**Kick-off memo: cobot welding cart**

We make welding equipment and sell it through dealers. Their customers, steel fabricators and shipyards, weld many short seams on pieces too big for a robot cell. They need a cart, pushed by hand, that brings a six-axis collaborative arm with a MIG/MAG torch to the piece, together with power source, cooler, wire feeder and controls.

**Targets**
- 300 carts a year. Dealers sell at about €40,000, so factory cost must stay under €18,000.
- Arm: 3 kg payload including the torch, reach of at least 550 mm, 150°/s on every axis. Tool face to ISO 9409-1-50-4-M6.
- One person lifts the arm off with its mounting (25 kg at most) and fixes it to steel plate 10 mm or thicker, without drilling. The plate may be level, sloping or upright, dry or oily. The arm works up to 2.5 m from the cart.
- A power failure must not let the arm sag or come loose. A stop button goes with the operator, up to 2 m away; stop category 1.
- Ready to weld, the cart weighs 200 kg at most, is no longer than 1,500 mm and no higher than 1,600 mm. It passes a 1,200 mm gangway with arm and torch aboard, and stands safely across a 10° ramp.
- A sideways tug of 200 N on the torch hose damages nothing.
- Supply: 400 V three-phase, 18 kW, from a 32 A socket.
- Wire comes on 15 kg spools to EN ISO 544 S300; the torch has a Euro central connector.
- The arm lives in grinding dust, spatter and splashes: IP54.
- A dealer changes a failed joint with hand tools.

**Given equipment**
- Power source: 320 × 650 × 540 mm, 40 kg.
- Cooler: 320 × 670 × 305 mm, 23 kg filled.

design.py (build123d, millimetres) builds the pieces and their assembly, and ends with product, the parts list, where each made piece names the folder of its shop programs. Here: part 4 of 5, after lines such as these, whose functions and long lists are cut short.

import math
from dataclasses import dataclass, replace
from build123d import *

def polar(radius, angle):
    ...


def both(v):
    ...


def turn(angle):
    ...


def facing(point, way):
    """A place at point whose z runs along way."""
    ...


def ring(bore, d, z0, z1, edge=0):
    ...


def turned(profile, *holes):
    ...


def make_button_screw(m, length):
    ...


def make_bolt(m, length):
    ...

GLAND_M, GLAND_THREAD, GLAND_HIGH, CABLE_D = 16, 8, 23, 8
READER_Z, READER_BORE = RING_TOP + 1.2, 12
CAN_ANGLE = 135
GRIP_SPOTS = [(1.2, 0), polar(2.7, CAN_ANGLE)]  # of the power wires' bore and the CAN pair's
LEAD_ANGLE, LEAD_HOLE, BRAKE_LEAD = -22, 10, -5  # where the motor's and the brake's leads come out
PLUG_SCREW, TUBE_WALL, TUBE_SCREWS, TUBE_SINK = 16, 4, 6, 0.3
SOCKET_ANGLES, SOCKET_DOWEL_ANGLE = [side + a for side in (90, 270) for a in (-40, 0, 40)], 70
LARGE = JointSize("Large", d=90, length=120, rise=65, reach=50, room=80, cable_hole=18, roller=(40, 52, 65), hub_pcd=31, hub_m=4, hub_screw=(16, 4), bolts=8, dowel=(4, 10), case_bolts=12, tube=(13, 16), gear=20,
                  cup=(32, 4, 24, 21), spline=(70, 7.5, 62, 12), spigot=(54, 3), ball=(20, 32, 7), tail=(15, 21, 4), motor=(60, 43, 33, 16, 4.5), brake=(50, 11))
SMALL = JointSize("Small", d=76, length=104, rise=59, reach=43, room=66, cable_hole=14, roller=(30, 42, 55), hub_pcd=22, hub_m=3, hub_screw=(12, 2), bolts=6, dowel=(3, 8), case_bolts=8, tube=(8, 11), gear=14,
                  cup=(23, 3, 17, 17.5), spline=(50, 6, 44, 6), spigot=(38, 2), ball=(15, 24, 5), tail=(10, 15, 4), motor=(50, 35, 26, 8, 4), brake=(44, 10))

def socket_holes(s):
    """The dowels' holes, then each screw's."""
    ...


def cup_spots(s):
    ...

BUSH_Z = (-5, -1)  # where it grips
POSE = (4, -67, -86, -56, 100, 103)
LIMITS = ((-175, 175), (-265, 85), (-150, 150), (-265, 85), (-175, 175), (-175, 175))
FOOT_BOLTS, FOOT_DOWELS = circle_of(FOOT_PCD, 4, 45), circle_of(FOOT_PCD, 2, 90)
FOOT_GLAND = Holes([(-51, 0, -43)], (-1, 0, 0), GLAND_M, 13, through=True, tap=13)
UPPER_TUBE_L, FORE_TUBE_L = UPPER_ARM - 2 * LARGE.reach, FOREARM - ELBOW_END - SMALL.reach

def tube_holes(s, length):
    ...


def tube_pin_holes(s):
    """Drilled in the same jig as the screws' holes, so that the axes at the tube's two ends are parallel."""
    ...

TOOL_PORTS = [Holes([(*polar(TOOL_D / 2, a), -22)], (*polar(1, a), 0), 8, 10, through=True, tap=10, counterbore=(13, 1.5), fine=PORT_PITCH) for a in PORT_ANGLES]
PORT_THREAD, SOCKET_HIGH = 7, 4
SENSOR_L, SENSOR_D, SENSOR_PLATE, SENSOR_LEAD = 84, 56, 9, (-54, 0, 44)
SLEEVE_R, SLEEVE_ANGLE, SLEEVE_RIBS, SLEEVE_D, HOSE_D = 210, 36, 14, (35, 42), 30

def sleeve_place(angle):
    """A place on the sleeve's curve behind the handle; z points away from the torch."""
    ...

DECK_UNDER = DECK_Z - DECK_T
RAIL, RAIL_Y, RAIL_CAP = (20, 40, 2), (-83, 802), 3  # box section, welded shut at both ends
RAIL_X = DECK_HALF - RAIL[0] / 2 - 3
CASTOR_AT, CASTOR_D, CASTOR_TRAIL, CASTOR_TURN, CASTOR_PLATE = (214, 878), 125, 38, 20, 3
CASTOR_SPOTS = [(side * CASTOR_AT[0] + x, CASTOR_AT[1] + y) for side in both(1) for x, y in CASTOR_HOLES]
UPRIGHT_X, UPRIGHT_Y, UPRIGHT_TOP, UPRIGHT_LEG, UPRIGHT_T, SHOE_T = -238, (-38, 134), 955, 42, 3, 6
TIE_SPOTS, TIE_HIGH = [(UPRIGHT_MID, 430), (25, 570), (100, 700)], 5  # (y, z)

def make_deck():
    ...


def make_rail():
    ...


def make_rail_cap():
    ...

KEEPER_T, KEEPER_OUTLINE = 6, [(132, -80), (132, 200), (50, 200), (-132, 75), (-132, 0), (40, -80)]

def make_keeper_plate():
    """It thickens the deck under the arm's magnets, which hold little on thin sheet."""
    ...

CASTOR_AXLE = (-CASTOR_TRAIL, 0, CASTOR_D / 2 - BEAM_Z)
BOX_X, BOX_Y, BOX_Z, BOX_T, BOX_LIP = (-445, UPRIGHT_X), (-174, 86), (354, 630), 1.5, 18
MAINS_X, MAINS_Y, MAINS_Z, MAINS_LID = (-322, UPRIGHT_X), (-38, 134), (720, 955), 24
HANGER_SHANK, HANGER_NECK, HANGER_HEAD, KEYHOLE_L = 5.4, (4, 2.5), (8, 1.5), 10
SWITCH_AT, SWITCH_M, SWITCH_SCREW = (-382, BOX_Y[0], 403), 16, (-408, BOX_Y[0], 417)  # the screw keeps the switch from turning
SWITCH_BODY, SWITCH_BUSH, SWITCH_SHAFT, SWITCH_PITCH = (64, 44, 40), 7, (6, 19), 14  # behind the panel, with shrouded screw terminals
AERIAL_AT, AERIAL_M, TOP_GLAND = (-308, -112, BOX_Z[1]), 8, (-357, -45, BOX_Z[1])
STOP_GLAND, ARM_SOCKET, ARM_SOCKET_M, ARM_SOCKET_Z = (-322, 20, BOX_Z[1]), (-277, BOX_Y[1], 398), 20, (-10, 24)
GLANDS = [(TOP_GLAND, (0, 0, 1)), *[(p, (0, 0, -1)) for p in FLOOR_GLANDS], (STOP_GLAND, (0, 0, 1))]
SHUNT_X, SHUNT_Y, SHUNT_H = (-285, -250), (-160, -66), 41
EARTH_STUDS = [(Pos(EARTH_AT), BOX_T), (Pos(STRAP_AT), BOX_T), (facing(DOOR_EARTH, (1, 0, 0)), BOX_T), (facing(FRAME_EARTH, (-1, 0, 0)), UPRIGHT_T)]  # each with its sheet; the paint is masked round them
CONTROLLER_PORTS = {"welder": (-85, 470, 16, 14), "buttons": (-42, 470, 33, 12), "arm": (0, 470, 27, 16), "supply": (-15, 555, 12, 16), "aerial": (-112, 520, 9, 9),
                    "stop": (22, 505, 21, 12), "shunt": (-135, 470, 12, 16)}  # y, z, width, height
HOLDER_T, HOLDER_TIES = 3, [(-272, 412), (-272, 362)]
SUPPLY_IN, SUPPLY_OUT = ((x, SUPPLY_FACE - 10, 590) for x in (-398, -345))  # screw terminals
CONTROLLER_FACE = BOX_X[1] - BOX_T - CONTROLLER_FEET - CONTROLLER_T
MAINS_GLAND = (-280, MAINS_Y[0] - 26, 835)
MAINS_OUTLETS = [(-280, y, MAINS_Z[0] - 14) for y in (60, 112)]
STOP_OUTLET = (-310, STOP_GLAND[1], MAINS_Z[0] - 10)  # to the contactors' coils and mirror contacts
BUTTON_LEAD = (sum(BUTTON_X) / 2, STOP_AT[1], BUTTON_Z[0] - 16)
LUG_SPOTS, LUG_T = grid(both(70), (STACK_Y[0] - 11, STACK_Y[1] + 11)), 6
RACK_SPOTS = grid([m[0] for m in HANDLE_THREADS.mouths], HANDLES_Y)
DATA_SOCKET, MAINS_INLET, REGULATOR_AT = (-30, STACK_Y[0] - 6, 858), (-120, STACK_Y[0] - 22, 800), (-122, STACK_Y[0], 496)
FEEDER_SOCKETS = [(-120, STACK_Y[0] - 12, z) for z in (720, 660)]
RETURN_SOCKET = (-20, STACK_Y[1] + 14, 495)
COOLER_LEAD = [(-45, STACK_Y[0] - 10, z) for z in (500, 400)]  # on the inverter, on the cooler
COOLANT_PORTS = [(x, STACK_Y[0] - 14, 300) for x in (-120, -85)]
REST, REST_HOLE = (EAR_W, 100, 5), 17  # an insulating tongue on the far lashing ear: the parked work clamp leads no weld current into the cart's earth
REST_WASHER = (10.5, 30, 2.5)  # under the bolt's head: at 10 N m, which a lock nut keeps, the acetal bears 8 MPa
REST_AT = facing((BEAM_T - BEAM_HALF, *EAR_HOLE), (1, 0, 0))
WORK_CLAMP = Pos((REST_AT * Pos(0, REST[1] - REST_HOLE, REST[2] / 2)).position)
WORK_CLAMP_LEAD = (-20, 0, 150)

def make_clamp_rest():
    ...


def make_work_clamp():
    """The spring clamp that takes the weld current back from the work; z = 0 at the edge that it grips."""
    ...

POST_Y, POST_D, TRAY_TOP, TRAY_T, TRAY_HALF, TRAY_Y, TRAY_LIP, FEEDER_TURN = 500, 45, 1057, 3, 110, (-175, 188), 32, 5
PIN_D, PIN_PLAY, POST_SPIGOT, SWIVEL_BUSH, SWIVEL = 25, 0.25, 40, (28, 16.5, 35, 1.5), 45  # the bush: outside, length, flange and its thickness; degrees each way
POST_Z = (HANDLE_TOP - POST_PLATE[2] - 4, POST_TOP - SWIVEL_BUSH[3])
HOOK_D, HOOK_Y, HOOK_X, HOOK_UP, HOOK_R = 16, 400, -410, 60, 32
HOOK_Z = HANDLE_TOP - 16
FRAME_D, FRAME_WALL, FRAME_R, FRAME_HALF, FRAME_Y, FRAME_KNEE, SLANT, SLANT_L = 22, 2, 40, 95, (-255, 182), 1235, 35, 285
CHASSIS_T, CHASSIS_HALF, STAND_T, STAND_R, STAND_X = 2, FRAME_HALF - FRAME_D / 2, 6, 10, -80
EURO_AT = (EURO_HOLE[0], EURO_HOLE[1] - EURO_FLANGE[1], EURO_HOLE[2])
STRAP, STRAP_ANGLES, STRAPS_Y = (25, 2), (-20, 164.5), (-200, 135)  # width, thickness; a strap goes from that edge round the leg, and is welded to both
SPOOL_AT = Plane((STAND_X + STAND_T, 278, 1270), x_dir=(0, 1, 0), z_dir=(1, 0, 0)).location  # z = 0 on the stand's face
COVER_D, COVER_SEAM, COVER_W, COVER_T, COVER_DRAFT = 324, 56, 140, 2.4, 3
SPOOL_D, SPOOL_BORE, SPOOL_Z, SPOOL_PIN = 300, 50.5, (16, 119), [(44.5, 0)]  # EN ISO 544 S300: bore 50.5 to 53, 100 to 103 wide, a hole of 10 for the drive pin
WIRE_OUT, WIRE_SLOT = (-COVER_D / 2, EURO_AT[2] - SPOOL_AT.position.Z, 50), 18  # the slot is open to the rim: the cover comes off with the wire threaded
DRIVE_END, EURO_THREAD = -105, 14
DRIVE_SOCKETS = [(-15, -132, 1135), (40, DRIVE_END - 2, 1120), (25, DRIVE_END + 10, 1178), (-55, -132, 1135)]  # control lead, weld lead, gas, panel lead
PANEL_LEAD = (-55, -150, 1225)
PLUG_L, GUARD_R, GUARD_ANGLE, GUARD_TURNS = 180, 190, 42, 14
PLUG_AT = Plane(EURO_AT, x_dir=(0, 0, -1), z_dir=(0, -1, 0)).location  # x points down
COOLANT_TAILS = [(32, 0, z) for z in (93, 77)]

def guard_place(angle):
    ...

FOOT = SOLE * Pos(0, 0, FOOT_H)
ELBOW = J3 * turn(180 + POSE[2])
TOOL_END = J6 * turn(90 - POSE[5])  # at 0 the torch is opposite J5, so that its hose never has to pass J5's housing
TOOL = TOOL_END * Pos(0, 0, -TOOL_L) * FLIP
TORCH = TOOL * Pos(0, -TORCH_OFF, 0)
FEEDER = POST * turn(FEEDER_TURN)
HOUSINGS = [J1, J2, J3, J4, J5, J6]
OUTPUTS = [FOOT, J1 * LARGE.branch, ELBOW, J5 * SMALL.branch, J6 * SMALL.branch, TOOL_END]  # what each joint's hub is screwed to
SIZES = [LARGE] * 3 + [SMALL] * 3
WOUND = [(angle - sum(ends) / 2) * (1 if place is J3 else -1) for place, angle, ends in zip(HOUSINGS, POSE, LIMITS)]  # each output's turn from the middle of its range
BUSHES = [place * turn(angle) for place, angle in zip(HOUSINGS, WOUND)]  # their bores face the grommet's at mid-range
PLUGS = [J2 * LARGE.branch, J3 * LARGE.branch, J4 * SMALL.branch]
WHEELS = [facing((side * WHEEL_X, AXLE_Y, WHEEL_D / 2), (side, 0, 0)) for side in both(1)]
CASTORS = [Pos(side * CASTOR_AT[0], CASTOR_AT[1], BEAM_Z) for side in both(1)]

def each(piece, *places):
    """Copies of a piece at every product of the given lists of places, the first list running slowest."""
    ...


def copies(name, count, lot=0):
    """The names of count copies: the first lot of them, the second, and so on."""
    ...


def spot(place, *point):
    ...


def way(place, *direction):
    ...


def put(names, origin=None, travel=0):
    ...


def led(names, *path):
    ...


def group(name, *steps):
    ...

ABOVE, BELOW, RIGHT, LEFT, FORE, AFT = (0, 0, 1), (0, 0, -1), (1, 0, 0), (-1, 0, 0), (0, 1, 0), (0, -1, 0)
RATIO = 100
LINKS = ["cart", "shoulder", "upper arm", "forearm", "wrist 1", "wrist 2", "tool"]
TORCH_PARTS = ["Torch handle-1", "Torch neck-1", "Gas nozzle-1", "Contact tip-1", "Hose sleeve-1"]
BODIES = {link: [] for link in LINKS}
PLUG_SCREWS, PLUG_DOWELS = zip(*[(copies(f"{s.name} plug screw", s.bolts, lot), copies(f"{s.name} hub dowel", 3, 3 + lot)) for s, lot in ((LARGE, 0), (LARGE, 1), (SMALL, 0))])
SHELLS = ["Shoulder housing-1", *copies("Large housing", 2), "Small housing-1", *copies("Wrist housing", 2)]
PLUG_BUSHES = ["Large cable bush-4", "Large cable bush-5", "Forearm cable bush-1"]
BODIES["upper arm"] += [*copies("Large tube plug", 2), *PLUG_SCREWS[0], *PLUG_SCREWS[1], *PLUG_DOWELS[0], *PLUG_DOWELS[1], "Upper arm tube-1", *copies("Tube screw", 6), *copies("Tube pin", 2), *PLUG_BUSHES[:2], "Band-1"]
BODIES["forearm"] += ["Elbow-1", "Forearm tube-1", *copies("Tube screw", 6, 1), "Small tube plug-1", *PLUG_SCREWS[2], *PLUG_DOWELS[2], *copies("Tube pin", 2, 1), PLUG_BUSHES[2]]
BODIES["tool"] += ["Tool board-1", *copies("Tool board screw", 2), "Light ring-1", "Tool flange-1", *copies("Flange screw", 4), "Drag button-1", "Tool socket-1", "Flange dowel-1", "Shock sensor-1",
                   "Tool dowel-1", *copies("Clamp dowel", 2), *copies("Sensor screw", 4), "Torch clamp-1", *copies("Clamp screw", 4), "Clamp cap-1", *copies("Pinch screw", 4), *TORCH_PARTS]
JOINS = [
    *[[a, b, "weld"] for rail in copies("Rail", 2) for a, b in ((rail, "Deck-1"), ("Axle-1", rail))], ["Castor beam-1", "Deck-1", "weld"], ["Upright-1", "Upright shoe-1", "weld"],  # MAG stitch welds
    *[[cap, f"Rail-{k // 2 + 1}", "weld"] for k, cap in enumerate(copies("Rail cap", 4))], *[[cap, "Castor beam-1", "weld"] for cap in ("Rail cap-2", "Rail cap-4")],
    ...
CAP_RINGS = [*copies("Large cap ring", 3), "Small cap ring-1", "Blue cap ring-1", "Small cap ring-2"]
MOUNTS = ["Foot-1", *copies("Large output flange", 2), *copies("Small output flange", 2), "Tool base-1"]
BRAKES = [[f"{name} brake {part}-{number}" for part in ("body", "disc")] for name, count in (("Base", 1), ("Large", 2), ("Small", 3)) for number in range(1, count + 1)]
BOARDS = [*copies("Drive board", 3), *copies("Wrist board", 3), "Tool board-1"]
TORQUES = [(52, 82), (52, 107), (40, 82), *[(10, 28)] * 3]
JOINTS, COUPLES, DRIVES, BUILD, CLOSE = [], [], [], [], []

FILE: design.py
def enter_joint(k):
    """Enters joint k + 1 in the bodies, joins, joints and drives, with the steps that build it as a module, on the bench, and close it."""
    s, place, axis = SIZES[k], HOUSINGS[k], f"J{k + 1}"
    one = lambda name: f"{s.name} {name}-{k % 3 + 1}"
    some = lambda name, count: copies(f"{s.name} {name}", count, k % 3)
    inner, outer = some("rotor bearing inner ring", 2), some("rotor bearing outer ring", 2)
    case_screws, spline_screws, hub_screws, cup_screws = some("case screw", s.case_bolts), some("spline screw", s.spline[3]), some("hub screw", s.bolts), some("cup screw", len(cup_spots(s)))
    flex_screws, brake_screws, board_screws, cap_screws = some("flexspline screw", s.bolts), copies("Brake screw", 3, k), copies("Board screw", 3, k), copies("Cap screw", 4, k)
    dowels, reader, board = some("hub dowel", 3), f"Encoder reader-{k + 1}", BOARDS[k]
    spline_dowel, tail = f"Spline dowel-{k + 1}", [one("encoder bearing inner ring"), one("encoder bearing outer ring")]
    shell, flange_, case_dowels, key_pin = SHELLS[k], MOUNTS[k], some("case dowel", 2), f"Key pin-{k + 1}"
    socket_dowels, joint_screws = (copies(f"{s.name} socket dowel", 2, (k - 1) % 2), copies("Joint screw", len(SOCKET_ANGLES), k - 1)) if 0 < k < 5 else ([], [])
    rides = k < 2  # J1's and J2's housings turn on their outputs; from J3 on, the output turns
    housing, output = (LINKS[k + 1], LINKS[k]) if rides else (LINKS[k], LINKS[k + 1])
    BODIES[housing] += [*map(one, ("oil seal", "output bearing outer ring", "bearing shim", "gear case", "circular spline", "end shield", "wave spring", "motor stator", "stator cup", "grommet", "O-ring", "cap")), CAP_RINGS[k],
                        shell, BRAKES[k][0], *case_dowels, *outer, *case_screws, *spline_screws, *cup_screws, *brake_screws, *board_screws, *cap_screws, spline_dowel, reader, board]
    BODIES[output] += [*map(one, ("output bearing inner ring", "output hub", "output tube", "friction shim", "flexspline", "output encoder ring", "wear sleeve", "cable bush")), tail[0], *dowels, *hub_screws, *flex_screws,
                       flange_, *socket_dowels, *joint_screws]
    BODIES[f"{axis} rotor"] = [*map(one, ("rotor shaft", "motor rotor", "wave generator", "tube seal", "encoder hub", "motor encoder ring")), BRAKES[k][1], key_pin, tail[1], *inner]
    JOINS.extend([[one(a), one(b), how] for a, b, how in (
        ("output bearing outer ring", "gear case", "glue"), ("tube seal", "wave generator", "press"), ("motor stator", "stator cup", "glue"), ("motor rotor", "rotor shaft", "glue"), ("wave generator", "rotor shaft", "press"),
        ("encoder hub", "rotor shaft", "glue"), ("motor encoder ring", "encoder hub", "glue"), ("output tube", "output hub", "press"), ("output encoder ring", "output tube", "press"))])
    JOINS.extend([[outer[0], one("end shield"), "glue"], [spline_dowel, one("gear case"), "press"], [one("grommet"), reader, "press"], [one("wear sleeve"), flange_, "press"], [one("cable bush"), flange_, "press"],
                  [one("oil seal"), shell, "press"], [key_pin, one("encoder hub"), "press"], *[[dowel, one("gear case"), "press"] for dowel in case_dowels], *[[dowel, flange_, "press"] for dowel in socket_dowels]])
    JOINS.extend([ring_, one("rotor shaft"), "press"] for ring_ in inner)
    up, down = way(place), way(place, 0, 0, -1)
    hinge = {"type": "hinge", "at": spot(place), "axis": up if k < 3 else down}
    JOINTS.extend([{"name": axis, "on": LINKS[k], "moves": LINKS[k + 1], **hinge, "range": [end - POSE[k] for end in LIMITS[k]]}, {"name": f"{axis} rotor", "on": housing, "moves": f"{axis} rotor", **hinge}])
    COUPLES.append({"follows": f"{axis} rotor", "drive": axis, "ratio": RATIO if rides else -RATIO, "between": [one("wave generator"), one("circular spline" if rides else "flexspline")], "unit": True})
    DRIVES.append({"joint": axis, "by": [one("motor stator"), one("motor rotor")], "rated": TORQUES[k][0], "peak": TORQUES[k][1], "speed": 180, "brake": True})
    far = s.length + 20
    cartridge = group(
        f"{axis} cartridge", put(one("gear case")), put(spline_dowel, up, 15), put(case_dowels, down, 15), put(one("bearing shim"), down, 20), put([one("output bearing outer ring"), one("output bearing inner ring")], down, 20),
        group(f"{axis} hub", put(one("output hub")), put(one("output tube"), up, 25)), put(f"@{axis} hub", up, 60),
        put(one("friction shim"), up, far), put(one("flexspline"), up, far), put(flex_screws, up, far), put(one("circular spline"), up, far),
        group(f"{axis} rotor set", put(one("rotor shaft")), put(one("motor rotor"), down, 50), put([inner[0], outer[0]], down, 30), put([inner[1], outer[1]], up, 40), put(one("end shield"), down, 40),
              put(one("wave generator"), down, 30), put(one("tube seal"), down, 15)),
        put(f"@{axis} rotor set", up, far), put(spline_screws, up, far), put(one("wave spring"), up, 60),
        group(f"{axis} stator set", put(one("stator cup")), put(one("motor stator"), down, 40)), put(f"@{axis} stator set", up, 90), put(cup_screws, up, 90), put(BRAKES[k], up, 50), put(brake_screws, up, 50),
        group(f"{axis} encoder hub", put(one("encoder hub")), put(key_pin, way(place, *RIGHT), 10), put(one("motor encoder ring"), up, 10)), put(f"@{axis} encoder hub", up, 40),
        put(tail, up, 40), put(one("output encoder ring"), up, 40), put(reader, up, 40), put(one("grommet"), up, 30), put(board, up, 30), put(board_screws, up, 40))
    output_side = group(f"{axis} output", put(flange_), put(one("wear sleeve"), up, 15), put(dowels, up, 15), *[put(socket_dowels, down, 15)] * bool(socket_dowels))
    BUILD.append([put(shell), put(one("oil seal"), down, 15), cartridge, put(f"@{axis} cartridge", up, far), put(case_screws, down, 20),
                  output_side, put(f"@{axis} output", down, 20), put(hub_screws, down, 90), put(one("cable bush"), down, 90)])
    CLOSE.extend([group(f"{axis} cap", put(one("cap")), put(one("O-ring"), down, 10)), put(f"@{axis} cap", up, 15), put(CAP_RINGS[k], up, 10), put(cap_screws, up, 12)])


for index in range(6):
    enter_joint(index)
for index, (side, wheel, castor) in enumerate(zip(("far", "near"), WHEELS, CASTORS), 1):
    fork = castor * turn(CASTOR_TURN)
    BODIES |= {f"{side} wheel": [f"Wheel centre-{index}", f"Tyre-{index}"], f"{side} castor": [f"Castor fork-{index}"], f"{side} castor wheel": [f"Castor wheel-{index}"]}
    JOINTS += [{"name": f"{side} wheel", "type": "hinge", "on": "cart", "moves": f"{side} wheel", "at": spot(wheel), "axis": RIGHT},
               {"name": f"{side} castor", "type": "hinge", "on": "cart", "moves": f"{side} castor", "at": spot(castor), "axis": ABOVE},
               {"name": f"{side} castor wheel", "type": "hinge", "on": f"{side} castor", "moves": f"{side} castor wheel", "at": spot(fork, *CASTOR_AXLE), "axis": way(fork, 0, 1, 0),
                "holds_by": [f"Castor fork-{index}", f"Castor wheel-{index}"]}]
BODIES["feeder"] = [*(f"{name}-1" for name in (
    "Tray", "Post plate", "Swivel pin", "Feeder frame", "Feeder chassis", "Cross plate", "Feeder panel", "Wire drive", "Socket flange", "Torch plug", "Hose guard", "Spool stand", "Spool shaft", "Inner spool cover",
    "Outer spool cover", "Spool knob", "Circlip", "Friction washer", "Brake washer", "Brake spring", "Nut washer", "Brake nut", "Stop pin", "Stop buffer", "Keeper washer", "Keeper bolt")),
    *(copy for name, count in (("Tray nut", 6), ("Frame plug", 2), ("Front screw", 2), ("Socket screw", 4), ("Stand screw", 4), ("Feeder screw", 2), ("Spindle screw", 3), ("Cover screw", 3),
                               ("Frame strap", 4), ("Flange nut", 4), ("Insulator stud", 4), ("Insulator", 4), ("Drive screw", 4)) for copy in copies(name, count))]
BODIES["spool"] = ["Spindle-1", "Drive pin-1", "Wire spool-1", "Spool collar-1"]
SWING = [end - FEEDER_TURN for end in both(SWIVEL)]
STOPS = [{"joint": "swivel", "at": end, "between": ["Stop buffer-1", pin]} for end, pin in zip(SWING, copies("Stop pin", 3)[1:])]
JOINTS.append({"name": "swivel", "type": "hinge", "on": "cart", "moves": "feeder", "at": spot(FEEDER, 0, 0, sum(POST_Z) / 2), "axis": ABOVE, "range": SWING, "holds_by": ["Swivel screw-1", "Swivel pin-1"]})  # with the screw slackened, the torch hose draws it round
JOINTS.append({"name": "spool", "type": "hinge", "on": "feeder", "moves": "spool", "at": spot(FEEDER * SPOOL_AT, 0, 0, sum(SPOOL_Z) / 2), "axis": way(FEEDER * SPOOL_AT),
               "holds_by": ["Friction washer-1", "Spindle-1"]})


def fit_plug(k, plug):
    return [put(names, way(PLUGS[k]), 35) for names in (PLUG_BUSHES[k], PLUG_DOWELS[k], plug, PLUG_SCREWS[k])]


def plug_in(k):
    """The tested module of joint k + 1 goes into the neighbouring link's socket, and is screwed from outside."""
    screws = zip(copies("Joint screw", len(SOCKET_ANGLES), k - 1), socket_holes(SIZES[k])[1:])
    return [group(f"J{k + 1} module", *BUILD[k]), put(f"@J{k + 1} module", way(OUTPUTS[k]), 25), *[put(name, way(OUTPUTS[k], *h.out), 20) for name, h in screws]]


def tube_pins(lot, place, s):
    return [put(name, way(place, *h.out), 20) for name, h in zip(copies("Tube pin", 2, lot), tube_pin_holes(s))]


def tube_screws(lot, place, s, length):
    return [put(name, way(place, *h.out), 20) for name, h in zip(copies("Tube screw", TUBE_SCREWS, lot), tube_holes(s, length))]


SPOOL_OUT, SPOOL_IN, FEEDER_FRONT, TO_WORK = way(FEEDER, 1, 0, 0), way(FEEDER, -1, 0, 0), way(FEEDER, 0, -1, 0), way(TOOL)
ORDER = [
    put("Deck-1"), put(["Castor beam-1", "Keeper plate-1", "Upright shoe-2"], BELOW, 60),
    *[step for k in (1, 2) for step in (group(f"rail {k}", put(f"Rail-{k}"), put(f"Rail cap-{2 * k - 1}", AFT, 20), put(f"Rail cap-{2 * k}", FORE, 20)), put(f"@rail {k}", BELOW, 60))], put("Axle-1", RIGHT, 650),
    group("upright", put("Upright shoe-1"), put("Upright-1", ABOVE, 20), put("Earth stud-4", RIGHT, 50), put("Earth nut-4", LEFT, 20), put(copies("Hanger stud", 2), FORE, 20)), put("@upright", ABOVE, 30), put(copies("Shoe bolt", 4), ABOVE, 30), put(copies("Shoe nut", 4), BELOW, 50),
    *[put([f"Castor {name}-{k}" for name in ("plate", "fork", "wheel")], BELOW, 40) for k in (1, 2)], put(copies("Castor screw", 8), ABOVE, 45),
    *[led(name, (0, 0, -9.5), (0, math.copysign(12, y - CASTOR_AT[1]), 0), (0, 0, -140)) for name, (x, y) in zip(copies("Castor nut", 8), CASTOR_SPOTS)],
    *[put(names, side, 80) for k, side in ((1, LEFT), (2, RIGHT)) for names in (f"Axle washer-{k}", [f"Wheel centre-{k}", f"Tyre-{k}"], f"End washer-{k}", f"Axle screw-{k}")],
    put(["Cooler-1", "Cooler lid-1"], ABOVE, 820), put(copies("Cooler bolt", 4), BELOW, 60),
    put(["Inverter-1", "Inverter roof-1", "Inverter bezel-1", *copies("Inverter handle", 2), "Gas regulator-1"], ABOVE, 520),
    *[led(name, (0, 0, 17), (0, math.copysign(60, y - POST_Y), 0)) for name, (x, y) in zip(copies("Inverter screw", 4), LUG_SPOTS)],
    group("rack", put("Rack-1"), put("Hose hook-1", LEFT, 280), put("Post plate-2", BELOW, 40), put("Post-1", ABOVE, 30), put(copies("Stop pin", 3)[1:], ABOVE, 30), put("Swivel bush-1", BELOW, 50), put("Swivel bush-2", ABOVE, 30),
          group("tray", put("Tray-1"), put("Post plate-1", BELOW, 40), put(["Swivel pin-1", "Stop pin-1"], BELOW, 50), put(copies("Tray nut", 6), BELOW, 40), put("Stop buffer-1", BELOW, 70)),
          put("@tray", ABOVE, 90), put("Keeper washer-1", BELOW, 30), put("Keeper bolt-1", BELOW, 40), put("Swivel screw-1", RIGHT, 140)),
    put("@rack", ABOVE, 50), *[led(name, (0, 0, 18), (0, math.copysign(60, y - POST_Y), 0)) for name, (x, y) in zip(copies("Rack screw", 4), RACK_SPOTS)],
    group("feeder", put("Feeder frame-1"), put("Feeder chassis-1", BELOW, 200), put("Cross plate-1", ABOVE, 120),
          *[put(copies("Frame strap", 2, lot), way(FEEDER, *FORE), FRAME_Y[1] + STRAP[0] - y) for lot, y in enumerate(STRAPS_Y)],
          put(copies("Flange nut", 4), way(FEEDER, *FORE), 20), put(copies("Insulator stud", 4), BELOW, 20), led(copies("Insulator", 4), (0, 0, 12), way(FEEDER, 0, 460, 0)),
          put("Wire drive-1", way(FEEDER, *FORE), 460), *[led(copies("Drive screw", 2, lot), (0, 0, 14), way(FEEDER, x, 0, 0)) for lot, x in enumerate(both(130))],
          led("Feeder panel-1", (0, 0, -25), way(FEEDER, 0, 460, 0)),
          put("Socket flange-1", FEEDER_FRONT, 40), put(copies("Front screw", 2) + copies("Socket screw", 4), FEEDER_FRONT, 25), put(copies("Frame plug", 2), way(FEEDER, *FORE), 20)),
    put("@feeder", ABOVE, 30), put("Spool stand-1", ABOVE, 360), put(copies("Stand screw", 4) + copies("Feeder screw", 2), ABOVE, 25),
    put("Spool shaft-1", SPOOL_OUT, 200), put(copies("Spindle screw", 3), SPOOL_IN, 50), put("Inner spool cover-1", SPOOL_OUT, 200), put(copies("Cover screw", 3), SPOOL_OUT, 200),
    group("spindle", put("Spindle-1"), put("Drive pin-1", SPOOL_OUT, 20)), put("@spindle", SPOOL_OUT, 200),
    *[put(f"{name}-1", SPOOL_OUT, 200) for name in ("Circlip", "Friction washer", "Brake washer", "Brake spring", "Nut washer", "Brake nut", "Wire spool", "Spool collar", "Outer spool cover", "Spool knob")],
    group("control box", put("Box shell-1"), put(copies("Box nut", 6), LEFT, 220), put(copies("Holder nut", 4), FORE, 20),
          group("floor", put("Box floor-1"), put(["Door nut-1", "Door nut-3"], RIGHT, 20), put(copies("Earth stud", 2), BELOW, 20), put(copies("Earth nut", 2), ABOVE, 25)), put("@floor", BELOW, 30),
          group("roof", put("Box roof-1"), put(["Door nut-2", "Door nut-4"], RIGHT, 20), put("Roof nut-1", LEFT, 20)), put("@roof", ABOVE, 30),
          put(copies("Box lug", 2), RIGHT, 20), put([*copies("Lug screw", 2), "Roof screw-1"], RIGHT, 20), put("Arm socket-1", FORE, 30), put("Socket nut-1", AFT, 30),
          led("Shunt regulator-1", (0, 0, 30), (-220, 0, 0)), put(copies("Shunt screw", 2), BELOW, 20),
          put("Controller-1", LEFT, 230), put(copies("Controller screw", 4), RIGHT, 20), put("Power supply-1", LEFT, 170), put(copies("Supply screw", 4), FORE, 20),
          led("Power switch-1", (0, 30, 0), (-120, 0, 0)), put(["Switch nut-1", "Switch screw-1"], AFT, 30), put("Switch knob-1", AFT, 30),
          put(["Gland-1", "Gland-4", "Aerial-1"], ABOVE, 20), led(["Lock nut-1", "Lock nut-4", "Aerial nut-1"], (0, 0, -20), (-160, 0, 0)),
          put(["Gland-2", "Gland-3"], BELOW, 20), led(["Lock nut-2", "Lock nut-3"], (0, 0, 22), (-130, 0, 0)), put("Lead holder-1", AFT, 30), put(copies("Holder screw", 4), AFT, 30), put(copies("Tie mount", 5)[3:], AFT, 20)),
    put(copies("Tie mount", 3), RIGHT, 50), put("@control box", LEFT, 30), put(["Mains box-1", "Mains lid-1"], LEFT, 230), put(copies("Box screw", 4) + copies("Mains box screw", 4), RIGHT, 50), led(["Button box-1", "Stop button-1"], (0, 0, KEYHOLE_L), (0, 30, 0)),
    group("magnet base", put("Base plate-1"),
          *[step for k in range(3) for step in (group(f"magnet {k + 1}", put(f"Magnet-{k + 1}"), put(f"Magnet bracket-{k + 1}", ABOVE, 20), put(copies("Magnet screw", 2, k), ABOVE, 25)), put(f"@magnet {k + 1}", BELOW, 30))],
          put(copies("Bracket screw", 6), ABOVE, 25), put(copies("Foot dowel", 2), ABOVE, 20), put("Riser disc-1", ABOVE, 20), put("Eye bolt-1", ABOVE, 20)),
    group("arm", *BUILD[0], put("Gland-5", way(FOOT, *LEFT), 30), put("@magnet base", BELOW, 20),  # the foot stays open below until its wires are in
          *[led(name, (0, 0, 50), way(FOOT, x, y, 0)) for name, (x, y) in zip(copies("Foot screw", 4), FOOT_BOLTS)], *plug_in(1),
          *fit_plug(0, "Large tube plug-1"), put("Upper arm tube-1", way(PLUGS[0]), 30), *tube_pins(0, PLUGS[0], LARGE),
          group("forearm",
                put("Elbow-1"), *plug_in(2), *fit_plug(1, "Large tube plug-2"),
                group("wrist",
                      *BUILD[5], put("Tool dowel-1", TO_WORK, 15), put("Tool board-1", TO_WORK, 20), put(copies("Tool board screw", 2), TO_WORK, 20),
                      group("flange", put("Tool flange-1"), put("Light ring-1", way(TOOL_END), 20), put("Drag button-1", way(TOOL_END, *TOOL_PORTS[0].out), 20), put("Tool socket-1", way(TOOL_END, *TOOL_PORTS[1].out), 20)),
                      put("@flange", TO_WORK, 30), put(copies("Flange screw", 4), TO_WORK, 45), *plug_in(4), *plug_in(3),
                      *fit_plug(2, "Small tube plug-1"), put("Forearm tube-1", way(PLUGS[2]), 30), *tube_pins(1, PLUGS[2], SMALL)),
                put("@wrist", way(PLUGS[2], 0, 0, -1), 30), *tube_screws(1, PLUGS[2], SMALL, FORE_TUBE_L)),
          put("@forearm", way(PLUGS[0]), 30), *tube_screws(0, PLUGS[0], LARGE, UPPER_TUBE_L), put("Band-1") | {"in_place": "wound"}),
    put("@arm", ABOVE, 20), *CLOSE,
    group("sensor", put("Shock sensor-1"), put("Flange dowel-1", way(TOOL_END), 15)), put("@sensor", TO_WORK, 20),
    put(copies("Sensor screw", 4), TO_WORK, 100), group("clamp", put("Torch clamp-1"), put("Clamp dowel-1", way(TOOL_END), 15), put("Clamp dowel-2", way(TOOL, *AFT), 30)),
    put("@clamp", TO_WORK, 20), put(copies("Clamp screw", 4), TO_WORK, 40),
    put(TORCH_PARTS, way(TOOL, 0, -1, 0), 40), put("Clamp cap-1", way(TOOL, 0, -1, 0), 40), put(copies("Pinch screw", 4), way(TOOL, 0, -1, 0), 40),
    put(["Torch plug-1", "Hose guard-1"], FEEDER_FRONT, 30), put("Clamp rest-1", ABOVE, 50), put("Rest washer-1", RIGHT, 30), put("Rest bolt-1", RIGHT, 40), put("Rest nut-1", LEFT, 30), put("Work clamp-1", ABOVE, 30),
    group("door", put("Box door-1"), put("Earth stud-3", LEFT, 20), put("Earth nut-3", RIGHT, 20)), put("@door", LEFT, 30), put(copies("Door screw", 4), LEFT, 20)]


# ---------------------------------------------------------------- wiring
# 400 V 32 A    supply cord > mains box, two contactors in series > inverter; the inverter feeds cooler, wire drive (24 V, with its panel) and weld current
# Weld current  inverter > weld lead > wire drive > torch > arc > work > work clamp > return lead > inverter; 316 A without end, 500 A at 40 % duty
# Coolant       inverter > cooler lead > the cooler's flow switch and back; the inverter welds only while the flow keeps it closed
# 230 V 3 A     mains box, 6 A breaker ahead of the contactors > two-pole power switch > power supply; the box, its door and the cart each have an earth stud
# 48 V 12.5 A   power supply (25 A for 5 s) > controller > safety relays > 12 A time-lag fuse > arm cable > the three drive boards, AWG16 on 15 A MR30 plugs
#               > 4 A fuse on each wrist board, AWG22 > 1.5 A fuse on the tool board. The shunt regulator hangs on the arm's side of the relays and burns what the motors return, from 53 V.
# 48 V 0.6 A    for the brakes alone: contacts of their own in the safety relays > 1 A fuse > a wire of its own, so that a coasting motor cannot hold them off
# 24 V 0.2 A    the controller's two safe outputs > stop lead > one contactor coil each; the mirror contacts report back before it resets
# 12 V, 3.3 V   made on each joint's board for gates, logic and encoder reader, which plugs into the board's underside
# 24 V 1.5 A    made on the tool board for the light ring and, behind a resettable fuse, for tool socket and shock sensor
# Each motor hangs on its board's bridge at J3 (J2's: 5.3 A, 11 A at its peak; J1's: 5.3 A and 8 A; J3's: 4 A and 8 A; in the wrist 1.9 A and 3 A), each brake (0.1 A) on its switch at J4.
# A bridge draws from the bus by power, not by torque: at rated torque and full speed 5.3 + 5.3 + 4 + 3 x 1 A, with the tool 18 A, for the 2 s at most that an axis can run; welding takes about 2 A.
# CAN FD has a twisted pair of its own all the way, ended by 120 ohms in the controller and on the tool board: screened inside the hybrid arm cable, and on plugs of its own in the arm.
# The arm cable's screens are earthed by its plug's shell, at the box only: the arm stands on the work, and an earth through it would carry weld current.
# The stop button's two channels drop the safe outputs at once, and the inverter, with arc and wire feed, loses its mains. The drives ramp to rest and hold the arm while they close the brakes;
# 0.5 s after the button the safety relays take away the 48 V and the brakes' rail (stop category 1).
CUT_LENGTHS = {"Foot power": [70, 109, 14], "Shoulder power": [70, 109, 14], "Upper arm power": [70, 205], "Elbow power": [70, 85], "Forearm power": [130, 109, 14], "Wrist power": [55, 205],
               "J4 power": [55, 92, 14], "J5 power": [55, 92, 14], "J6 power": [17, 92, 14],
               "Foot CAN": [70, 112, 14], "Shoulder CAN": [65, 112, 14], "Upper arm CAN": [65, 205], "Elbow CAN": [65, 85], "Forearm CAN": [130, 112, 14], "Wrist CAN": [50, 205],
               "J4 CAN": [55, 94, 14], "J5 CAN": [55, 94, 14], "J6 CAN": [17, 94, 14],
               "Motor 1": [55], "Brake 1": [29], "Motor 2": [55], "Brake 2": [29], "Motor 3": [55], "Brake 3": [29],
               "Motor 4": [50], "Brake 4": [30], "Motor 5": [50], "Brake 5": [30], "Motor 6": [50], "Brake 6": [30], "Box mains": [200, 56, 100, 145, 140, 195], "48 V": [95],
               "Aerial": [140], "Stop lead": [175, 69], "Shunt lead": [135], "Arm socket": [460], "Arm cable": [3900, 28, 33, 35], "Sensor lead": [120], "Tool socket": [58], "Drag button": [50],
               "Inverter mains": [730], "Panel lead": [135], "Cooler lead": [165], "Button lead": [170, 340, 460, 3160], "Data lead": [165, 235, 370, 160, 350], "Supply cord": [1645],
               "Weld lead": [2450], "Return lead": [5120], "Door earth": [210], "Cart earth": [62], "Feeder lead": [2300], "Gas hose": [1000], "Coolant flow": [1590], "Coolant return": [1615]}


def end(on, by, point, out, place=Location(), **more):
    return {"on": on, "by": by, "at": spot(place, *point), "out": way(place, *out), **more}


def header(board, ref, **more):
    return {"board": board, "ref": ref, **more}


def path(place, *points):
    return [spot(place, *p) for p in points]


def harness(name, ends, runs, **more):
    """Each run is (end, points, end), and its cover if it has one; its free length comes from CUT_LENGTHS."""
    runs = [{"via": [a, length, *map(list, points), b], **dict(zip(["cover"], cover))} for (a, points, b, *cover), length in zip(runs, CUT_LENGTHS[name])]
    return {"name": name, "ends": ends, "runs": runs, **more}


def cores(nets):
    return [[net, str(k), str(k), colour, amps] for k, (net, colour, amps) in enumerate(nets, 1)]


def cable(name, kind, d, a, points, b, nets=(), amps=None, **more):
    inside = {"cores": cores(nets)} if nets else {"amps": amps} if amps else {}
    return harness(name, {"a": a, "b": b}, [("a", points, "b")], cables=[{"kind": kind, "d": d, "from": "a", "to": "b", **inside}], **more)


POWER, CAN = 0, 1  # the bus's two lines, which run side by side from board to board
LINES = ("power", "CAN")


def bus(line, amps, size, start):
    """The wires from the end start, where a wrist or tool board has its fuse; the tool has no brake."""
    board = start.get("board")
    power = [("FEED>+48V" if board in BOARDS[3:] else "+48V", size, "red", amps), ("GND", size, "black", amps), *[("+48V_BRK", "AWG22", "blue", 0.6)] * (board != BOARDS[6])]
    pair = [("CANH", "AWG26", "yellow", 0.05), ("CANL", "AWG26", "green", 0.05)]
    return [[net, f"a.{k}", f"b.{k}", f"{wire} PTFE flex {colour}", load] for k, (net, wire, colour, load) in enumerate((power, pair)[line], 1)]


def grip(line, name, place, z):
    return {"by": name, "at": spot(place, *GRIP_SPOTS[line], z), "along": way(place)}


def shaft_plug(line, k):
    """On a joint's board, toward its hollow shaft; it goes on once the wires are through."""
    return header(BOARDS[k], ("J1", "J6")[line], **THREADED)


def branch_plug(line, k, **more):
    return header(BOARDS[k], ("J2", "J7")[line], **more)


def inline(line, place, points, out, body, mates):
    """One half of a plug pair where two sub-assemblies part."""
    return {"by": ("MR30", "Micro-Fit 1x2")[line], "at": spot(place, *points[line]), "out": way(place, *out), "body": body, "mates": mates, **THREADED}


def service_loop(line, place):
    """A spare turn in an arm tube, so that its plug can be drawn out of the tube's mouth."""
    return path(place, (*GRIP_SPOTS[line], 16), *[(*polar(LOOP_R, angle + 180 * line), 28 + angle / 9) for angle in range(0, 360, 60)])


def to_branch(line, k):
    """From a drive board's side plug past its flat and the stator cup into the branch."""
    s = SIZES[k]
    ys = ((15, 12, 5), (7, 5, -1))[line]
    return path(HOUSINGS[k], (24, ys[0], s.z_board + 4.5), (28.5, ys[1], s.z_board - 4), (s.cup_d / 2 + 3, ys[2], s.rise + 14))


def coil(xs, angles, over=13):
    """Turns that hang on the hose hook; 0 degrees is at the hook, 90 toward the upright."""
    count = round(abs(angles[1] - angles[0]) / 30)
    steps = [(xs[0] + (xs[1] - xs[0]) * k / count, polar(1, angles[0] + (angles[1] - angles[0]) * k / count)) for k in range(count + 1)]
    return [(round(x), round(HOOK_Y - (COIL_R + over) * s), round(HOOK_Z - COIL_R + (COIL_R + over) * c)) for x, (c, s) in steps]


COIL_R = 190
THREADED = {"fitted_in_place": True}
LOOP_R, PAIRS_IN_TUBE, PAIRS_IN_FOOT = 20, [(14, 8, 96), (-14, -8, 96)], [(2, y, FOOT_GLAND.mouths[0][2]) for y in both(8)]


def through_joint(line, k, name, start, points, amps, size):
    """It is part of the joint's module. Between bush and grommet the power wires twist on the axis, and the CAN pair winds up to half a turn round them."""
    s, lot = SIZES[k], k % 3 + 1
    holds = {"bush": grip(line, f"{s.name} cable bush-{lot}", BUSHES[k], sum(BUSH_Z) / 2), "grommet": grip(line, f"{s.name} grommet-{lot}", HOUSINGS[k], s.z_brake + READER_Z + 1)}
    helix = [spot(HOUSINGS[k], *polar(s.tube[0] / 2 - 1.2, CAN_ANGLE + WOUND[k] * (1 - share)), s.z_brake * share) for share in (0.25, 0.5, 0.75)] if line == CAN else []
    return harness(f"{name} {LINES[line]}", {"a": start, "b": shaft_plug(line, k)}, [("a", points, "bush", "twisted"), ("bush", helix, "grommet", "twisted"), ("grommet", [], "b")],
                   holds=holds, wires=bus(line, amps, size, start), after=holds["bush"]["by"])


def into_tube(line, k, name, pair, points, amps):
    """From a joint's board out of its branch, laid before the tube's plug goes on."""
    start, bush = branch_plug(line, k), grip(line, PLUG_BUSHES[k - 1], PLUGS[k - 1], sum(BUSH_Z) / 2)
    return harness(f"{name} {LINES[line]}", {"a": start, "b": pair}, [("a", to_branch(line, k), "bush", "twisted"), ("bush", points, "b", "twisted")], holds={"bush": bush}, wires=bus(line, amps, "AWG16", start), after=bush["by"])


def bus_line(line):
    """A module's lead is plugged into its neighbour's board once the module is screwed in."""
    in_tube = lambda lot, out, body, other, its_end: inline(line, PLUGS[lot], PAIRS_IN_TUBE, out, body, f"{other} {LINES[line]}.{its_end}")
    neighbour = lambda k, module: (branch_plug(line, k, after=f"Joint screw-{module * len(SOCKET_ANGLES)}"), to_branch(line, k))
    y = PAIRS_IN_FOOT[line][1]
    return [through_joint(line, 0, "Foot", inline(line, FOOT, PAIRS_IN_FOOT, RIGHT, "cart", f"Arm cable.{LINES[line]}"), path(FOOT, (26, y, -34), (12, y / 2, -21)), 12, "AWG16"),
            through_joint(line, 1, "Shoulder", *neighbour(0, 1), 12, "AWG16"),
            into_tube(line, 1, "Upper arm", in_tube(0, BELOW, "upper arm", "Elbow", "b"), service_loop(line, PLUGS[0]), 8),
            into_tube(line, 2, "Elbow", in_tube(0, ABOVE, "upper arm", "Upper arm", "b"), [], 8),
            through_joint(line, 2, "Forearm", in_tube(2, ABOVE, "forearm", "Wrist", "b"), path(ELBOW, (45, y / 2, -50), (14, y / 2, -35)), 4, "AWG16"),
            into_tube(line, 3, "Wrist", in_tube(2, BELOW, "forearm", "Forearm", "a"), service_loop(line, PLUGS[2]), 4),
            through_joint(line, 3, "J4", *neighbour(4, 3), 3, "AWG22"),
            through_joint(line, 4, "J5", *neighbour(5, 4), 2, "AWG22"),
            through_joint(line, 5, "J6", header(BOARDS[6], ("J1", "J4")[line], after="Tool board screw-1"), [], 1, "AWG22")]


HARNESSES = bus_line(POWER) + bus_line(CAN)
for index, (size, place) in enumerate(zip(SIZES, HOUSINGS)):
    stator, brake = f"{size.name} motor stator-{index % 3 + 1}", BRAKES[index][0]
    wire, amps = ("AWG20", 5.3) if size is LARGE else ("AWG24", 1.9)
    winding = end(stator, "lead", (*polar(size.motor[0] / 2 - 3, LEAD_ANGLE), size.z_wound), ABOVE, place, row=way(place, *polar(1, LEAD_ANGLE - 90), 0), pitch=1.5)
    magnet = end(brake, "lead", (*polar(size.brake[0] / 2, BRAKE_LEAD), size.z_brake - 4), (*polar(1, BRAKE_LEAD), 1), place, row=way(place, 0, 1, 0), pitch=1.2)
    HARNESSES += [
        harness(f"Motor {index + 1}", {"a": winding, "b": header(BOARDS[index], "J3", **THREADED)}, [("a", path(place, (*polar(size.motor[0] / 2 + 1, LEAD_ANGLE), size.z_back + 2), (28, -12, size.z_board - 3), (22, -16, size.z_board + 4.5)), "b")],
                wires=[[net, f"a.{k}", f"b.{k}", f"{wire} PTFE {colour}", amps] for k, (net, colour) in enumerate(zip("UVW", ("red", "white", "black")), 1)], after=f"Board screw-{3 * index + 1}"),
        harness(f"Brake {index + 1}", {"a": magnet, "b": header(BOARDS[index], "J4")}, [("a", path(place, (28, -4, size.z_board - 3), (24, -7, size.z_board + 4)), "b")],
                wires=[["+48V_BRK", "a.1", "b.1", "AWG28 PTFE blue", 0.1], ["BRAKE", "a.2", "b.2", "AWG28 PTFE blue", 0.1]], after=f"Board screw-{3 * index + 1}")]

MAINS = [("L", "brown", 3), ("N", "blue", 3), ("PE", "green-yellow", 0)]
FLOW_SWITCH = [("FLOW_OUT", "black", 0.01), ("FLOW_IN", "grey", 0.01)]
THREE_PHASE = [("L1", "brown", 26), ("L2", "black", 26), ("L3", "grey", 26), ("PE", "green-yellow", 0)]
BUTTONS = [("STOP1_OUT", "white", 0.1), ("STOP1_IN", "brown", 0.1), ("STOP2_OUT", "green", 0.1), ("STOP2_IN", "yellow", 0.1), ("+24V", "red", 0.1), ("START", "grey", 0.01), ("RECORD", "pink", 0.01), ("MODE", "blue", 0.01)]
REMOTE = [("REF", "white", 0.01), ("SET_A", "green", 0.01), ("SET_V", "yellow", 0.01), ("INCH", "grey", 0.01), ("0V", "brown", 0.01)]
CONTACTORS = [("K1", "brown", 0.2), ("K2", "black", 0.2), ("0V", "blue", 0.4), ("MIRROR_OUT", "white", 0.01), ("MIRROR_IN", "grey", 0.01)]
ARM_CORES = [("+48V", "red AWG16", 12), ("GND", "black AWG16", 12), ("+48V_BRK", "blue 0.5 mm2", 0.6), ("CANH", "yellow 0.25 mm2", 0.05), ("CANL", "green 0.25 mm2", 0.05)]
HYBRID = "5xAWG16 screened hybrid cable, CANH and CANL as a 120 ohm twisted pair in a screen of its own"
WELD_AMPS = 316
GLAND_GRIP = 15  # the seal's height above the wall


def gland(number):
    point, out = (GLANDS + [(spot(FOOT, *FOOT_GLAND.mouths[0]), way(FOOT, *FOOT_GLAND.out))])[number - 1]
    return {"by": f"Gland-{number}", "at": list(Vector(point) + Vector(out) * GLAND_GRIP), "along": list(out)}


def tie(k, direction):
    return {"tie": f"Tie mount-{k + 1}", "at": [UPRIGHT_X + UPRIGHT_T + TIE_HIGH + CABLE_D / 2 + 0.2, *TIE_SPOTS[k]], "along": list(direction)}


def hank(wide, high, turns):
    """Oval turns, given by their half axes, that hang below the lowest tie and spring against the upright's legs."""
    x, y, z = tie(0, FORE)["at"]
    return [(round(x + k + 1), round(y + polar(wide, 45 * k)[1]), round(z - high + polar(high, 45 * k)[0])) for k in range(1, 8 * turns + 2)]

def holder_tie(k, direction):
    x, z = HOLDER_TIES[k]
    return {"tie": f"Tie mount-{k + 4}", "at": [x, BOX_Y[0] - HOLDER_T - TIE_HIGH - CABLE_D / 2 - 0.2, z], "along": list(direction)}


def port(name, by, **more):
    return end("Controller-1", by, (CONTROLLER_FACE, *CONTROLLER_PORTS[name][:2]), LEFT, row=list(FORE), **more)


def earth(number, out):
    place, sheet = EARTH_STUDS[number - 1]
    return end(f"Earth stud-{number}", "ring M4", spot(place, 0, 0, sheet), out, row=way(place))


def terminals(on, by, point, out, pitch):
    return end(on, by, point, out, row=list(RIGHT), pitch=pitch)


def spare(radius, angles):
    """Turns that stand beside the upright until the arm is carried to the work; 0 degrees is toward the cooler, 90 at the deck."""
    count = (angles[1] - angles[0]) // 30
    return [(round(-176 + 34 * k / count), *(round(c + v) for c, v in zip((62, 285), polar(radius, -angles[0] - 30 * k)))) for k in range(count + 1)]


HARNESSES += [
    harness("Box mains", {"box": end("Mains box-1", "lead", MAINS_OUTLETS[0], BELOW), "strip": {"by": "strip", "at": [*TOP_GLAND[:2], 590], "along": list(BELOW)},
                          "switch": terminals("Power switch-1", "ferrule", (SWITCH_AT[0], SWITCH_AT[1] + BOX_T + SWITCH_BODY[2], SWITCH_AT[2]), FORE, SWITCH_PITCH), "psu": terminals("Power supply-1", "ferrule", SUPPLY_IN, AFT, 9.5),
                          "earth": earth(1, AFT)},
            [("box", [(-292, 42, 668), (-322, 2, 684), (-348, -32, 688)], "gland"), ("gland", [], "strip"), ("strip", [], "fork", "sleeve"),
             ("fork", [(-395, -72, 435)], "switch", "sleeve"), ("fork", [(-398, -15, 570)], "psu", "sleeve"), ("fork", [(-408, -35, 390)], "earth")],
            holds={"gland": gland(1), "fork": {"at": [-380, -55, 500], "along": list(BELOW)}},
            cables=[{"kind": "3x1.5 cable", "d": CABLE_D, "from": "box", "to": "strip", "cores": cores(MAINS)}],
            wires=[["L", "strip.1", "switch.1", "1.5 mm2 brown", 3], ["N", "strip.2", "switch.3", "1.5 mm2 blue", 3], ["PE", "strip.3", "earth.1", "1.5 mm2 green-yellow"],
                   ["L_ON", "switch.2", "psu.1", "1.5 mm2 brown", 3], ["N_ON", "switch.4", "psu.2", "1.5 mm2 blue", 3], ["PE", "earth.1", "psu.3", "1.5 mm2 green-yellow"]], after="Button box-1"),
    harness("48 V", {"a": terminals("Power supply-1", "ferrule", SUPPLY_OUT, AFT, 9.5), "b": port("supply", "pluggable 5.08 2")}, [("a", [(-348, -5, 575)], "b")],
            wires=[["+48V", "a.1", "b.1", "2.5 mm2 red", 12], ["GND", "a.2", "b.2", "2.5 mm2 black", 12]], after="Button box-1"),
    cable("Aerial", "coax", 2.8, end("Aerial-1", "lead", (*AERIAL_AT[:2], BOX_Z[1] - AERIAL_M), BELOW), [(-325, -112, 580), (-342, -112, 545)], port("aerial", "SMA"), amps=0.01, after="Button box-1"),
    harness("Stop lead", {"a": port("stop", "pluggable 3.81 5", **THREADED), "b": end("Mains box-1", "lead", STOP_OUTLET, BELOW)}, [("a", [(-345, 20, 535), (-328, 20, 590)], "roof"), ("roof", [], "b")], holds={"roof": gland(4)},
            cables=[{"kind": "5x1 cable", "d": CABLE_D, "from": "a", "to": "b", "cores": cores(CONTACTORS)}], after="Button box-1"),
    harness("Shunt lead", {"a": port("shunt", "pluggable 5.08 2", keyed="coding pins"), "b": end("Shunt regulator-1", "ferrule", (SHUNT_X[0], -135, 380), LEFT, row=list(FORE), pitch=7.5)}, [("a", [(-335, -135, 425)], "b", "twisted")],
            wires=[["+48V", "a.1", "b.1", "1.5 mm2 red", 1], ["GND", "a.2", "b.2", "1.5 mm2 black", 1]], after="Button box-1"),
    harness("Arm socket", {"a": port("arm", "pluggable 5.08 5", **THREADED), "b": end("Arm socket-1", "lead", (ARM_SOCKET[0], ARM_SOCKET[1] + ARM_SOCKET_Z[0], ARM_SOCKET[2]), AFT)},
            [("a", [(-355, -8, 455), (-358, -18, 400), (-305, -12, 392)], "b")], cables=[{"kind": HYBRID, "d": CABLE_D, "from": "a", "to": "b", "cores": cores(ARM_CORES)}], after="Button box-1"),
    harness("Arm cable", {"a": end("Arm socket-1", "M23 6", (ARM_SOCKET[0], ARM_SOCKET[1] + ARM_SOCKET_Z[1], ARM_SOCKET[2]), FORE, after="@arm"),
                          "strip": {"by": "strip", "at": spot(FOOT, -38, 0, FOOT_GLAND.mouths[0][2]), "along": way(FOOT, *RIGHT)},
                          **{name: inline(line, FOOT, PAIRS_IN_FOOT, LEFT, "cart", f"Foot {name}.a") for line, name in enumerate(LINES)}},
            [("a", [(-262, 228, 380), (-215, 232, 320), (-192, 195, 255), *spare(120, (60, 1530)), (-128, 150, 172), (-60, 215, 190), (30, 215, 225)], "foot"), ("foot", [], "strip"), ("strip", [], "power"), ("strip", [], "CAN", "twisted")],
            holds={"foot": gland(5)}, cables=[{"kind": HYBRID, "d": CABLE_D, "from": "a", "to": "strip", "cores": cores(ARM_CORES)}],
            wires=[[net, f"strip.{k}", pin, core, amps] for k, ((net, core, amps), pin) in enumerate(zip(ARM_CORES, ("power.1", "power.2", "power.3", "CAN.1", "CAN.2")), 1)], after="Gland-5"),
    harness("Button lead", {"a": port("buttons", "pluggable 3.81 8", **THREADED), "b": end("Button box-1", "lead", BUTTON_LEAD, BELOW)},
            [("a", [], "box"), ("box", [(-345, -55, 298), (-262, -100, 325), (-215, -150, 385)], "holder"),
             ("holder", [(-305, -215, 414), (-272, -246, 418), (-205, -205, 428), (-190, -130, 435), (-188, -45, 435)], "tie"),
             ("tie", [*hank(72, 103, 5), (-184, 112, 330), (-184, 118, 265), (-205, 150, 235), (-225, 164, 275)], "b")],
            holds={"box": gland(3), "holder": holder_tie(0, LEFT), "tie": tie(0, FORE)}, cables=[{"kind": "8x0.5 cable", "d": CABLE_D, "from": "a", "to": "b", "cores": cores(BUTTONS)}], after="@arm"),
    harness("Data lead", {"a": port("welder", "RJ45", **THREADED), "b": end("Inverter-1", "RJ45", DATA_SOCKET, AFT)},
            [("a", [], "box"), ("box", [(-376, -122, 300), (-360, -175, 322), (-320, -190, 355)], "holder"), ("holder", [(-220, -173, 368), (-195, -116, 410), (-188, -40, 480)], "tie"), ("tie", [], "far tie"),
             ("far tie", [(-185, 122, 790), (-120, 175, 845), (-55, 190, 858)], "b")],
            holds={"box": gland(2), "holder": holder_tie(1, RIGHT), "tie": tie(1, ABOVE), "far tie": tie(2, ABOVE)}, cables=[{"kind": "black Cat6", "d": CABLE_D, "from": "a", "to": "b", "amps": 0.05}], after="@arm"),
    harness("Sensor lead", {"a": end("Tool socket-1", "M8 8", (0, 0, SOCKET_HIGH), ABOVE, TOOL_END * TOOL_PORTS[1].seats()[0]), "b": end("Shock sensor-1", "mould", SENSOR_LEAD, LEFT, TOOL)},
            [("a", path(TOOL, (-95, 0, -5), (-92, 0, 32)), "b")],
            cables=[{"kind": "2x0.25 grey cable", "d": 4, "from": "a", "to": "b", "cores": [["TOOL_24V", "8", "1", "brown", 0.01], ["DI0", "2", "2", "black", 0.01]]}]),
    harness("Tool socket", {"a": header(BOARDS[6], "J3", **THREADED), "b": end("Tool socket-1", "lead", (0, 0, -PORT_THREAD), BELOW, TOOL_END * TOOL_PORTS[1].seats()[0], pitch=0.8)}, [("a", path(TOOL_END, (4, -3, -19), (-6, 8, -22)), "b")], after="Tool board screw-1",
            wires=[[net, f"a.{k}", f"b.{pin}", f"AWG28 PTFE {colour}", amps] for k, (net, pin, colour, amps) in enumerate(
                [("GND", 1, "pink", 0.01), ("DI0", 2, "white", 0.01), ("DI1", 3, "brown", 0.01), ("DO0", 4, "green", 0.15), ("DO1", 5, "yellow", 0.15), ("AI0", 6, "grey", 0.01),
                 *[("GND", 7, "blue", 0.75)] * 2, *[("TOOL_24V", 8, "red", 0.75)] * 2], 1)]),
    harness("Drag button", {"a": header(BOARDS[6], "J2"), "b": end("Drag button-1", "lead", (0, 0, -PORT_THREAD), BELOW, TOOL_END * TOOL_PORTS[0].seats()[0], pitch=2)}, [("a", path(TOOL_END, (0, 3, -17), (6, 11, -20), (-4, 15, -24)), "b")], after="Tool board screw-1",
            wires=[["DRAG", "a.1", "b.1", "AWG28 PTFE white", 0.01], ["GND", "a.2", "b.2", "AWG28 PTFE black", 0.01]]),
    cable("Inverter mains", "4x6 cable", 13, end("Mains box-1", "lead", MAINS_GLAND, AFT), [(-280, -108, 818), (-280, -126, 775), (-280, -110, 725), (-280, -60, 680), (-262, 10, 655), (-255, 120, 645), (-190, 165, 665), (-135, 160, 745)],
          end("Inverter-1", "lead", MAINS_INLET, AFT), THREE_PHASE),
    cable("Supply cord", "5x6 cable", 15, end("Mains box-1", "lead", MAINS_OUTLETS[1], BELOW), [(-290, 170, 610), (-300, 280, 585), *coil((-302, -284), (180, 480), 15.5)],
          {"by": "open", "at": [-280, 330, 565], "out": [0, -0.8, 0.6]}, THREE_PHASE + [("N", "blue", 3)]),  # it goes on to the works' 32 A socket; its plug is left out
    cable("Weld lead", "1x70 welding cable H01N2-D", 16, end("Wire drive-1", "lead", DRIVE_SOCKETS[1], FORE, FEEDER), [(-20, 490, 1115), (-170, 535, 1085), (-255, 470, 1015), *coil((-262, -238), (0, 420), 16), (-205, 170, 775), (-150, 165, 725)],
          end("Inverter-1", "lead", FEEDER_SOCKETS[0], AFT), [("WELD", "black", WELD_AMPS)]),
    cable("Return lead", "1x70 welding cable H01N2-D", 16, end("Inverter-1", "lead", RETURN_SOCKET, FORE),  # both weld cables have twist plugs at the inverter, drawn as fixed leads
          [(-50, 985, 495), (-130, 1010, 500), (-230, 950, 515), (-310, 720, 560), *coil((-322, -372), (180, -810), 16), (-366, 640, 610), (-334, 800, 530), (-290, 900, 500)],
          end("Work clamp-1", "lead", WORK_CLAMP_LEAD, ABOVE, WORK_CLAMP), [("RETURN", "black", WELD_AMPS)]),
    harness("Door earth", {"a": earth(2, FORE), "b": earth(3, BELOW)}, [("a", [(-420, -95, 372), (-424, -62, 420), (-436, -85, 470)], "b")], wires=[["PE", "a.1", "b.1", "1.5 mm2 green-yellow"]], after="Button box-1"),
    harness("Cart earth", {"a": end("Mains box-1", "lead", (UPRIGHT_X - 12, 30, MAINS_Z[0]), BELOW), "b": earth(4, FORE)}, [("a", [(-246, 22, 693)], "b")], wires=[["PE", "a.1", "b.1", "6 mm2 green-yellow"]], after="Button box-1"),
    cable("Feeder lead", "8x1 cable", 9.4, end("Wire drive-1", "M17", DRIVE_SOCKETS[0], FORE, FEEDER), [(-70, 470, 1135), (-165, 490, 1075), (-212, 440, 1005), *coil((-220, -207), (0, 420), 13), (-185, 205, 740), (-150, 195, 670)],
          end("Inverter-1", "lead", FEEDER_SOCKETS[1], AFT), [("MOTOR+", "red", 3.5), ("MOTOR-", "blue", 3.5), ("VALVE", "pink", 0.3), *REMOTE]),
    cable("Panel lead", "5x0.25 cable", 5, end("Feeder panel-1", "lead", PANEL_LEAD, FORE, FEEDER), path(FEEDER, (-55, -105, 1180)), end("Wire drive-1", "lead", DRIVE_SOCKETS[3], FORE, FEEDER), REMOTE),
    cable("Cooler lead", "5x1 cable", CABLE_D, end("Inverter-1", "lead", COOLER_LEAD[0], AFT), [(COOLER_LEAD[0][0], 215, 450)], end("Cooler-1", "lead", COOLER_LEAD[1], AFT), MAINS + FLOW_SWITCH),
    cable("Gas hose", "black PU hose 8x5", 8, end("Wire drive-1", "fitting", DRIVE_SOCKETS[2], FORE, FEEDER), [(-15, 455, 1175), (-120, 475, 1120), (-188, 440, 1015), *coil((-194, -185), (0, 90), 12), (-172, 235, 640), (-130, 232, 590)],
          end("Gas regulator-1", "fitting", (REGULATOR_AT[0], REGULATOR_AT[1] - 44, REGULATOR_AT[2] + 36), ABOVE)),
    cable("Coolant flow", "black PU hose 10x6.5", 10, end("Torch plug-1", "fitting", COOLANT_TAILS[0], (1, 0, 1.5), FEEDER * PLUG_AT), [(40, 120, 1100), (-10, 102, 1068), (-70, 112, 1040), (-150, 220, 1022), *coil((-180, -178), (0, -150)), (-175, 340, 500), (-170, 215, 385)],
          end("Cooler-1", "fitting", COOLANT_PORTS[0], AFT)),
    cable("Coolant return", "black PU hose 10x6.5", 10, end("Torch plug-1", "fitting", COOLANT_TAILS[1], (1, 0, -1.5), FEEDER * PLUG_AT), [(95, 236, 1071), (70, 234, 1016), (20, 225, 993), (-110, 245, 985), *coil((-168, -166), (0, -150)), (-165, 350, 470), (-165, 250, 415), (-110, 195, 360)],
          end("Cooler-1", "fitting", COOLANT_PORTS[1], AFT))]


def strung(points, first, last, bodies):
    """Points of a drawn cord, each with its body and direction."""
    ways = [first, *[list((Vector(b) - Vector(a)).normalized()) for a, b in zip(points, points[2:])], last]
    return [[body, list(p), list(w)] for body, p, w in zip(bodies, points, ways)]


# The torch comes with its hose package, a Bowden conduit through which the drive pushes the welding wire.
# It also carries weld current, gas and coolant to the torch, and is drawn as one cord
GUARD_END, SLEEVE_END = FEEDER * PLUG_AT * guard_place(GUARD_ANGLE), TORCH * sleeve_place(SLEEVE_ANGLE)
HOSE_ON_CART = [spot(FEEDER * PLUG_AT * guard_place(0)), spot(GUARD_END), (20, -75, 1050), (-80, -62, 981), (-190, -58, 890), (-220, -56, 780), (-215, -56, 660), (-176, -35, 580), (-175, 110, 560),
                *coil((-288, -190), (150, 1170), 42), (-130, 140, 700)]
HOSE_ON_TOOL = [(120, -20, 833), (166, -105, 872), spot(SLEEVE_END), spot(TORCH * sleeve_place(0))]
CABLES = [{"d": HOSE_D, "finish": "black rubber", "through": strung(HOSE_ON_CART + HOSE_ON_TOOL, FEEDER_FRONT, TO_WORK, ["feeder"] * 2 + ["cart"] * (len(HOSE_ON_CART) - 2) + ["tool"] * len(HOSE_ON_TOOL))},
          {"d": 1.2, "finish": "copper", "through": strung(path(FEEDER, (STAND_X + STAND_T + COVER_SEAM + WIRE_OUT[2], 190, EURO_AT[2]), (EURO_AT[0], DRIVE_END + 22, EURO_AT[2])), FEEDER_FRONT, FEEDER_FRONT, ["feeder"] * 2)}]

SEAM_POINTS = [(64.4, -54.7, -135.4, -29.1, 57.3, 102.1), (48.7, -54.4, -133.4, -28.6, 66.3, 102.2), (29.9, -59.8, -127.8, -27.8, 77.8, 102.4),
               (11.8, -68.5, -118.8, -29.2, 88.9, 102.7), (-3.2, -78.8, -106.8, -33.6, 97.5, 102.9), (-15.0, -90.3, -91.6, -40.5, 103.6, 103.1)]
STUB_POINTS = [(-4.1, -128.8, -34.2, -107, 90, 103), (-0.1, -114.8, -57, -98.2, 90, 58), (-1, -104.1, -71.9, -94, 90, 13), (-6, -100.2, -76.7, -93.1, 90, -32), (-12.2, -103.7, -72.4, -93.9, 90, -77)]
FEED = -18  # the spool's turn from point to point


def go(angles, seconds, fed, **more):
    return {"move": {f"J{k + 1}": round(a - b, 1) for k, (a, b) in enumerate(zip(angles, POSE))} | {"spool": FEED * fed}, "seconds": seconds, **more}


def weld_along(points, fed):
    return [go(points[0], 0.9, fed), *[go(p, 0.4, k, steady=True) for k, p in enumerate(points[1:], fed + 1)]]


SHOW = [*weld_along(SEAM_POINTS, 0), *weld_along(STUB_POINTS, 5), go(POSE, 1.6, 9)]

if __name__ == "__main__":
    m4, m6, m6_long = make_button_screw(4, 8), make_button_screw(6, 10), make_button_screw(6, 16)
    assembly = Compound(children=[
        make_deck(),  # Deck-1
        *each(make_rail(), [Pos(x, 0, 0) for x in both(RAIL_X)]),  # Rail
        *each(make_rail_cap(), [facing((x, y, DECK_UNDER - RAIL[1] / 2), (0, side, 0)) for x in both(RAIL_X) for y, side in zip(RAIL_Y, both(1))]),  # Rail cap
        Pos(0, 0, DECK_UNDER - KEEPER_T) * make_keeper_plate(),  # Keeper plate-1
        WORK_CLAMP * make_work_clamp(),  # Work clamp-1
        REST_AT * make_clamp_rest(),  # Clamp rest-1
        REST_AT * Pos(0, 0, REST[2]) * turned(ring(*REST_WASHER[:2], 0, REST_WASHER[2])),  # Rest washer-1
        REST_AT * Pos(0, 0, REST[2] + REST_WASHER[2]) * make_bolt(10, 25),  # Rest bolt-1
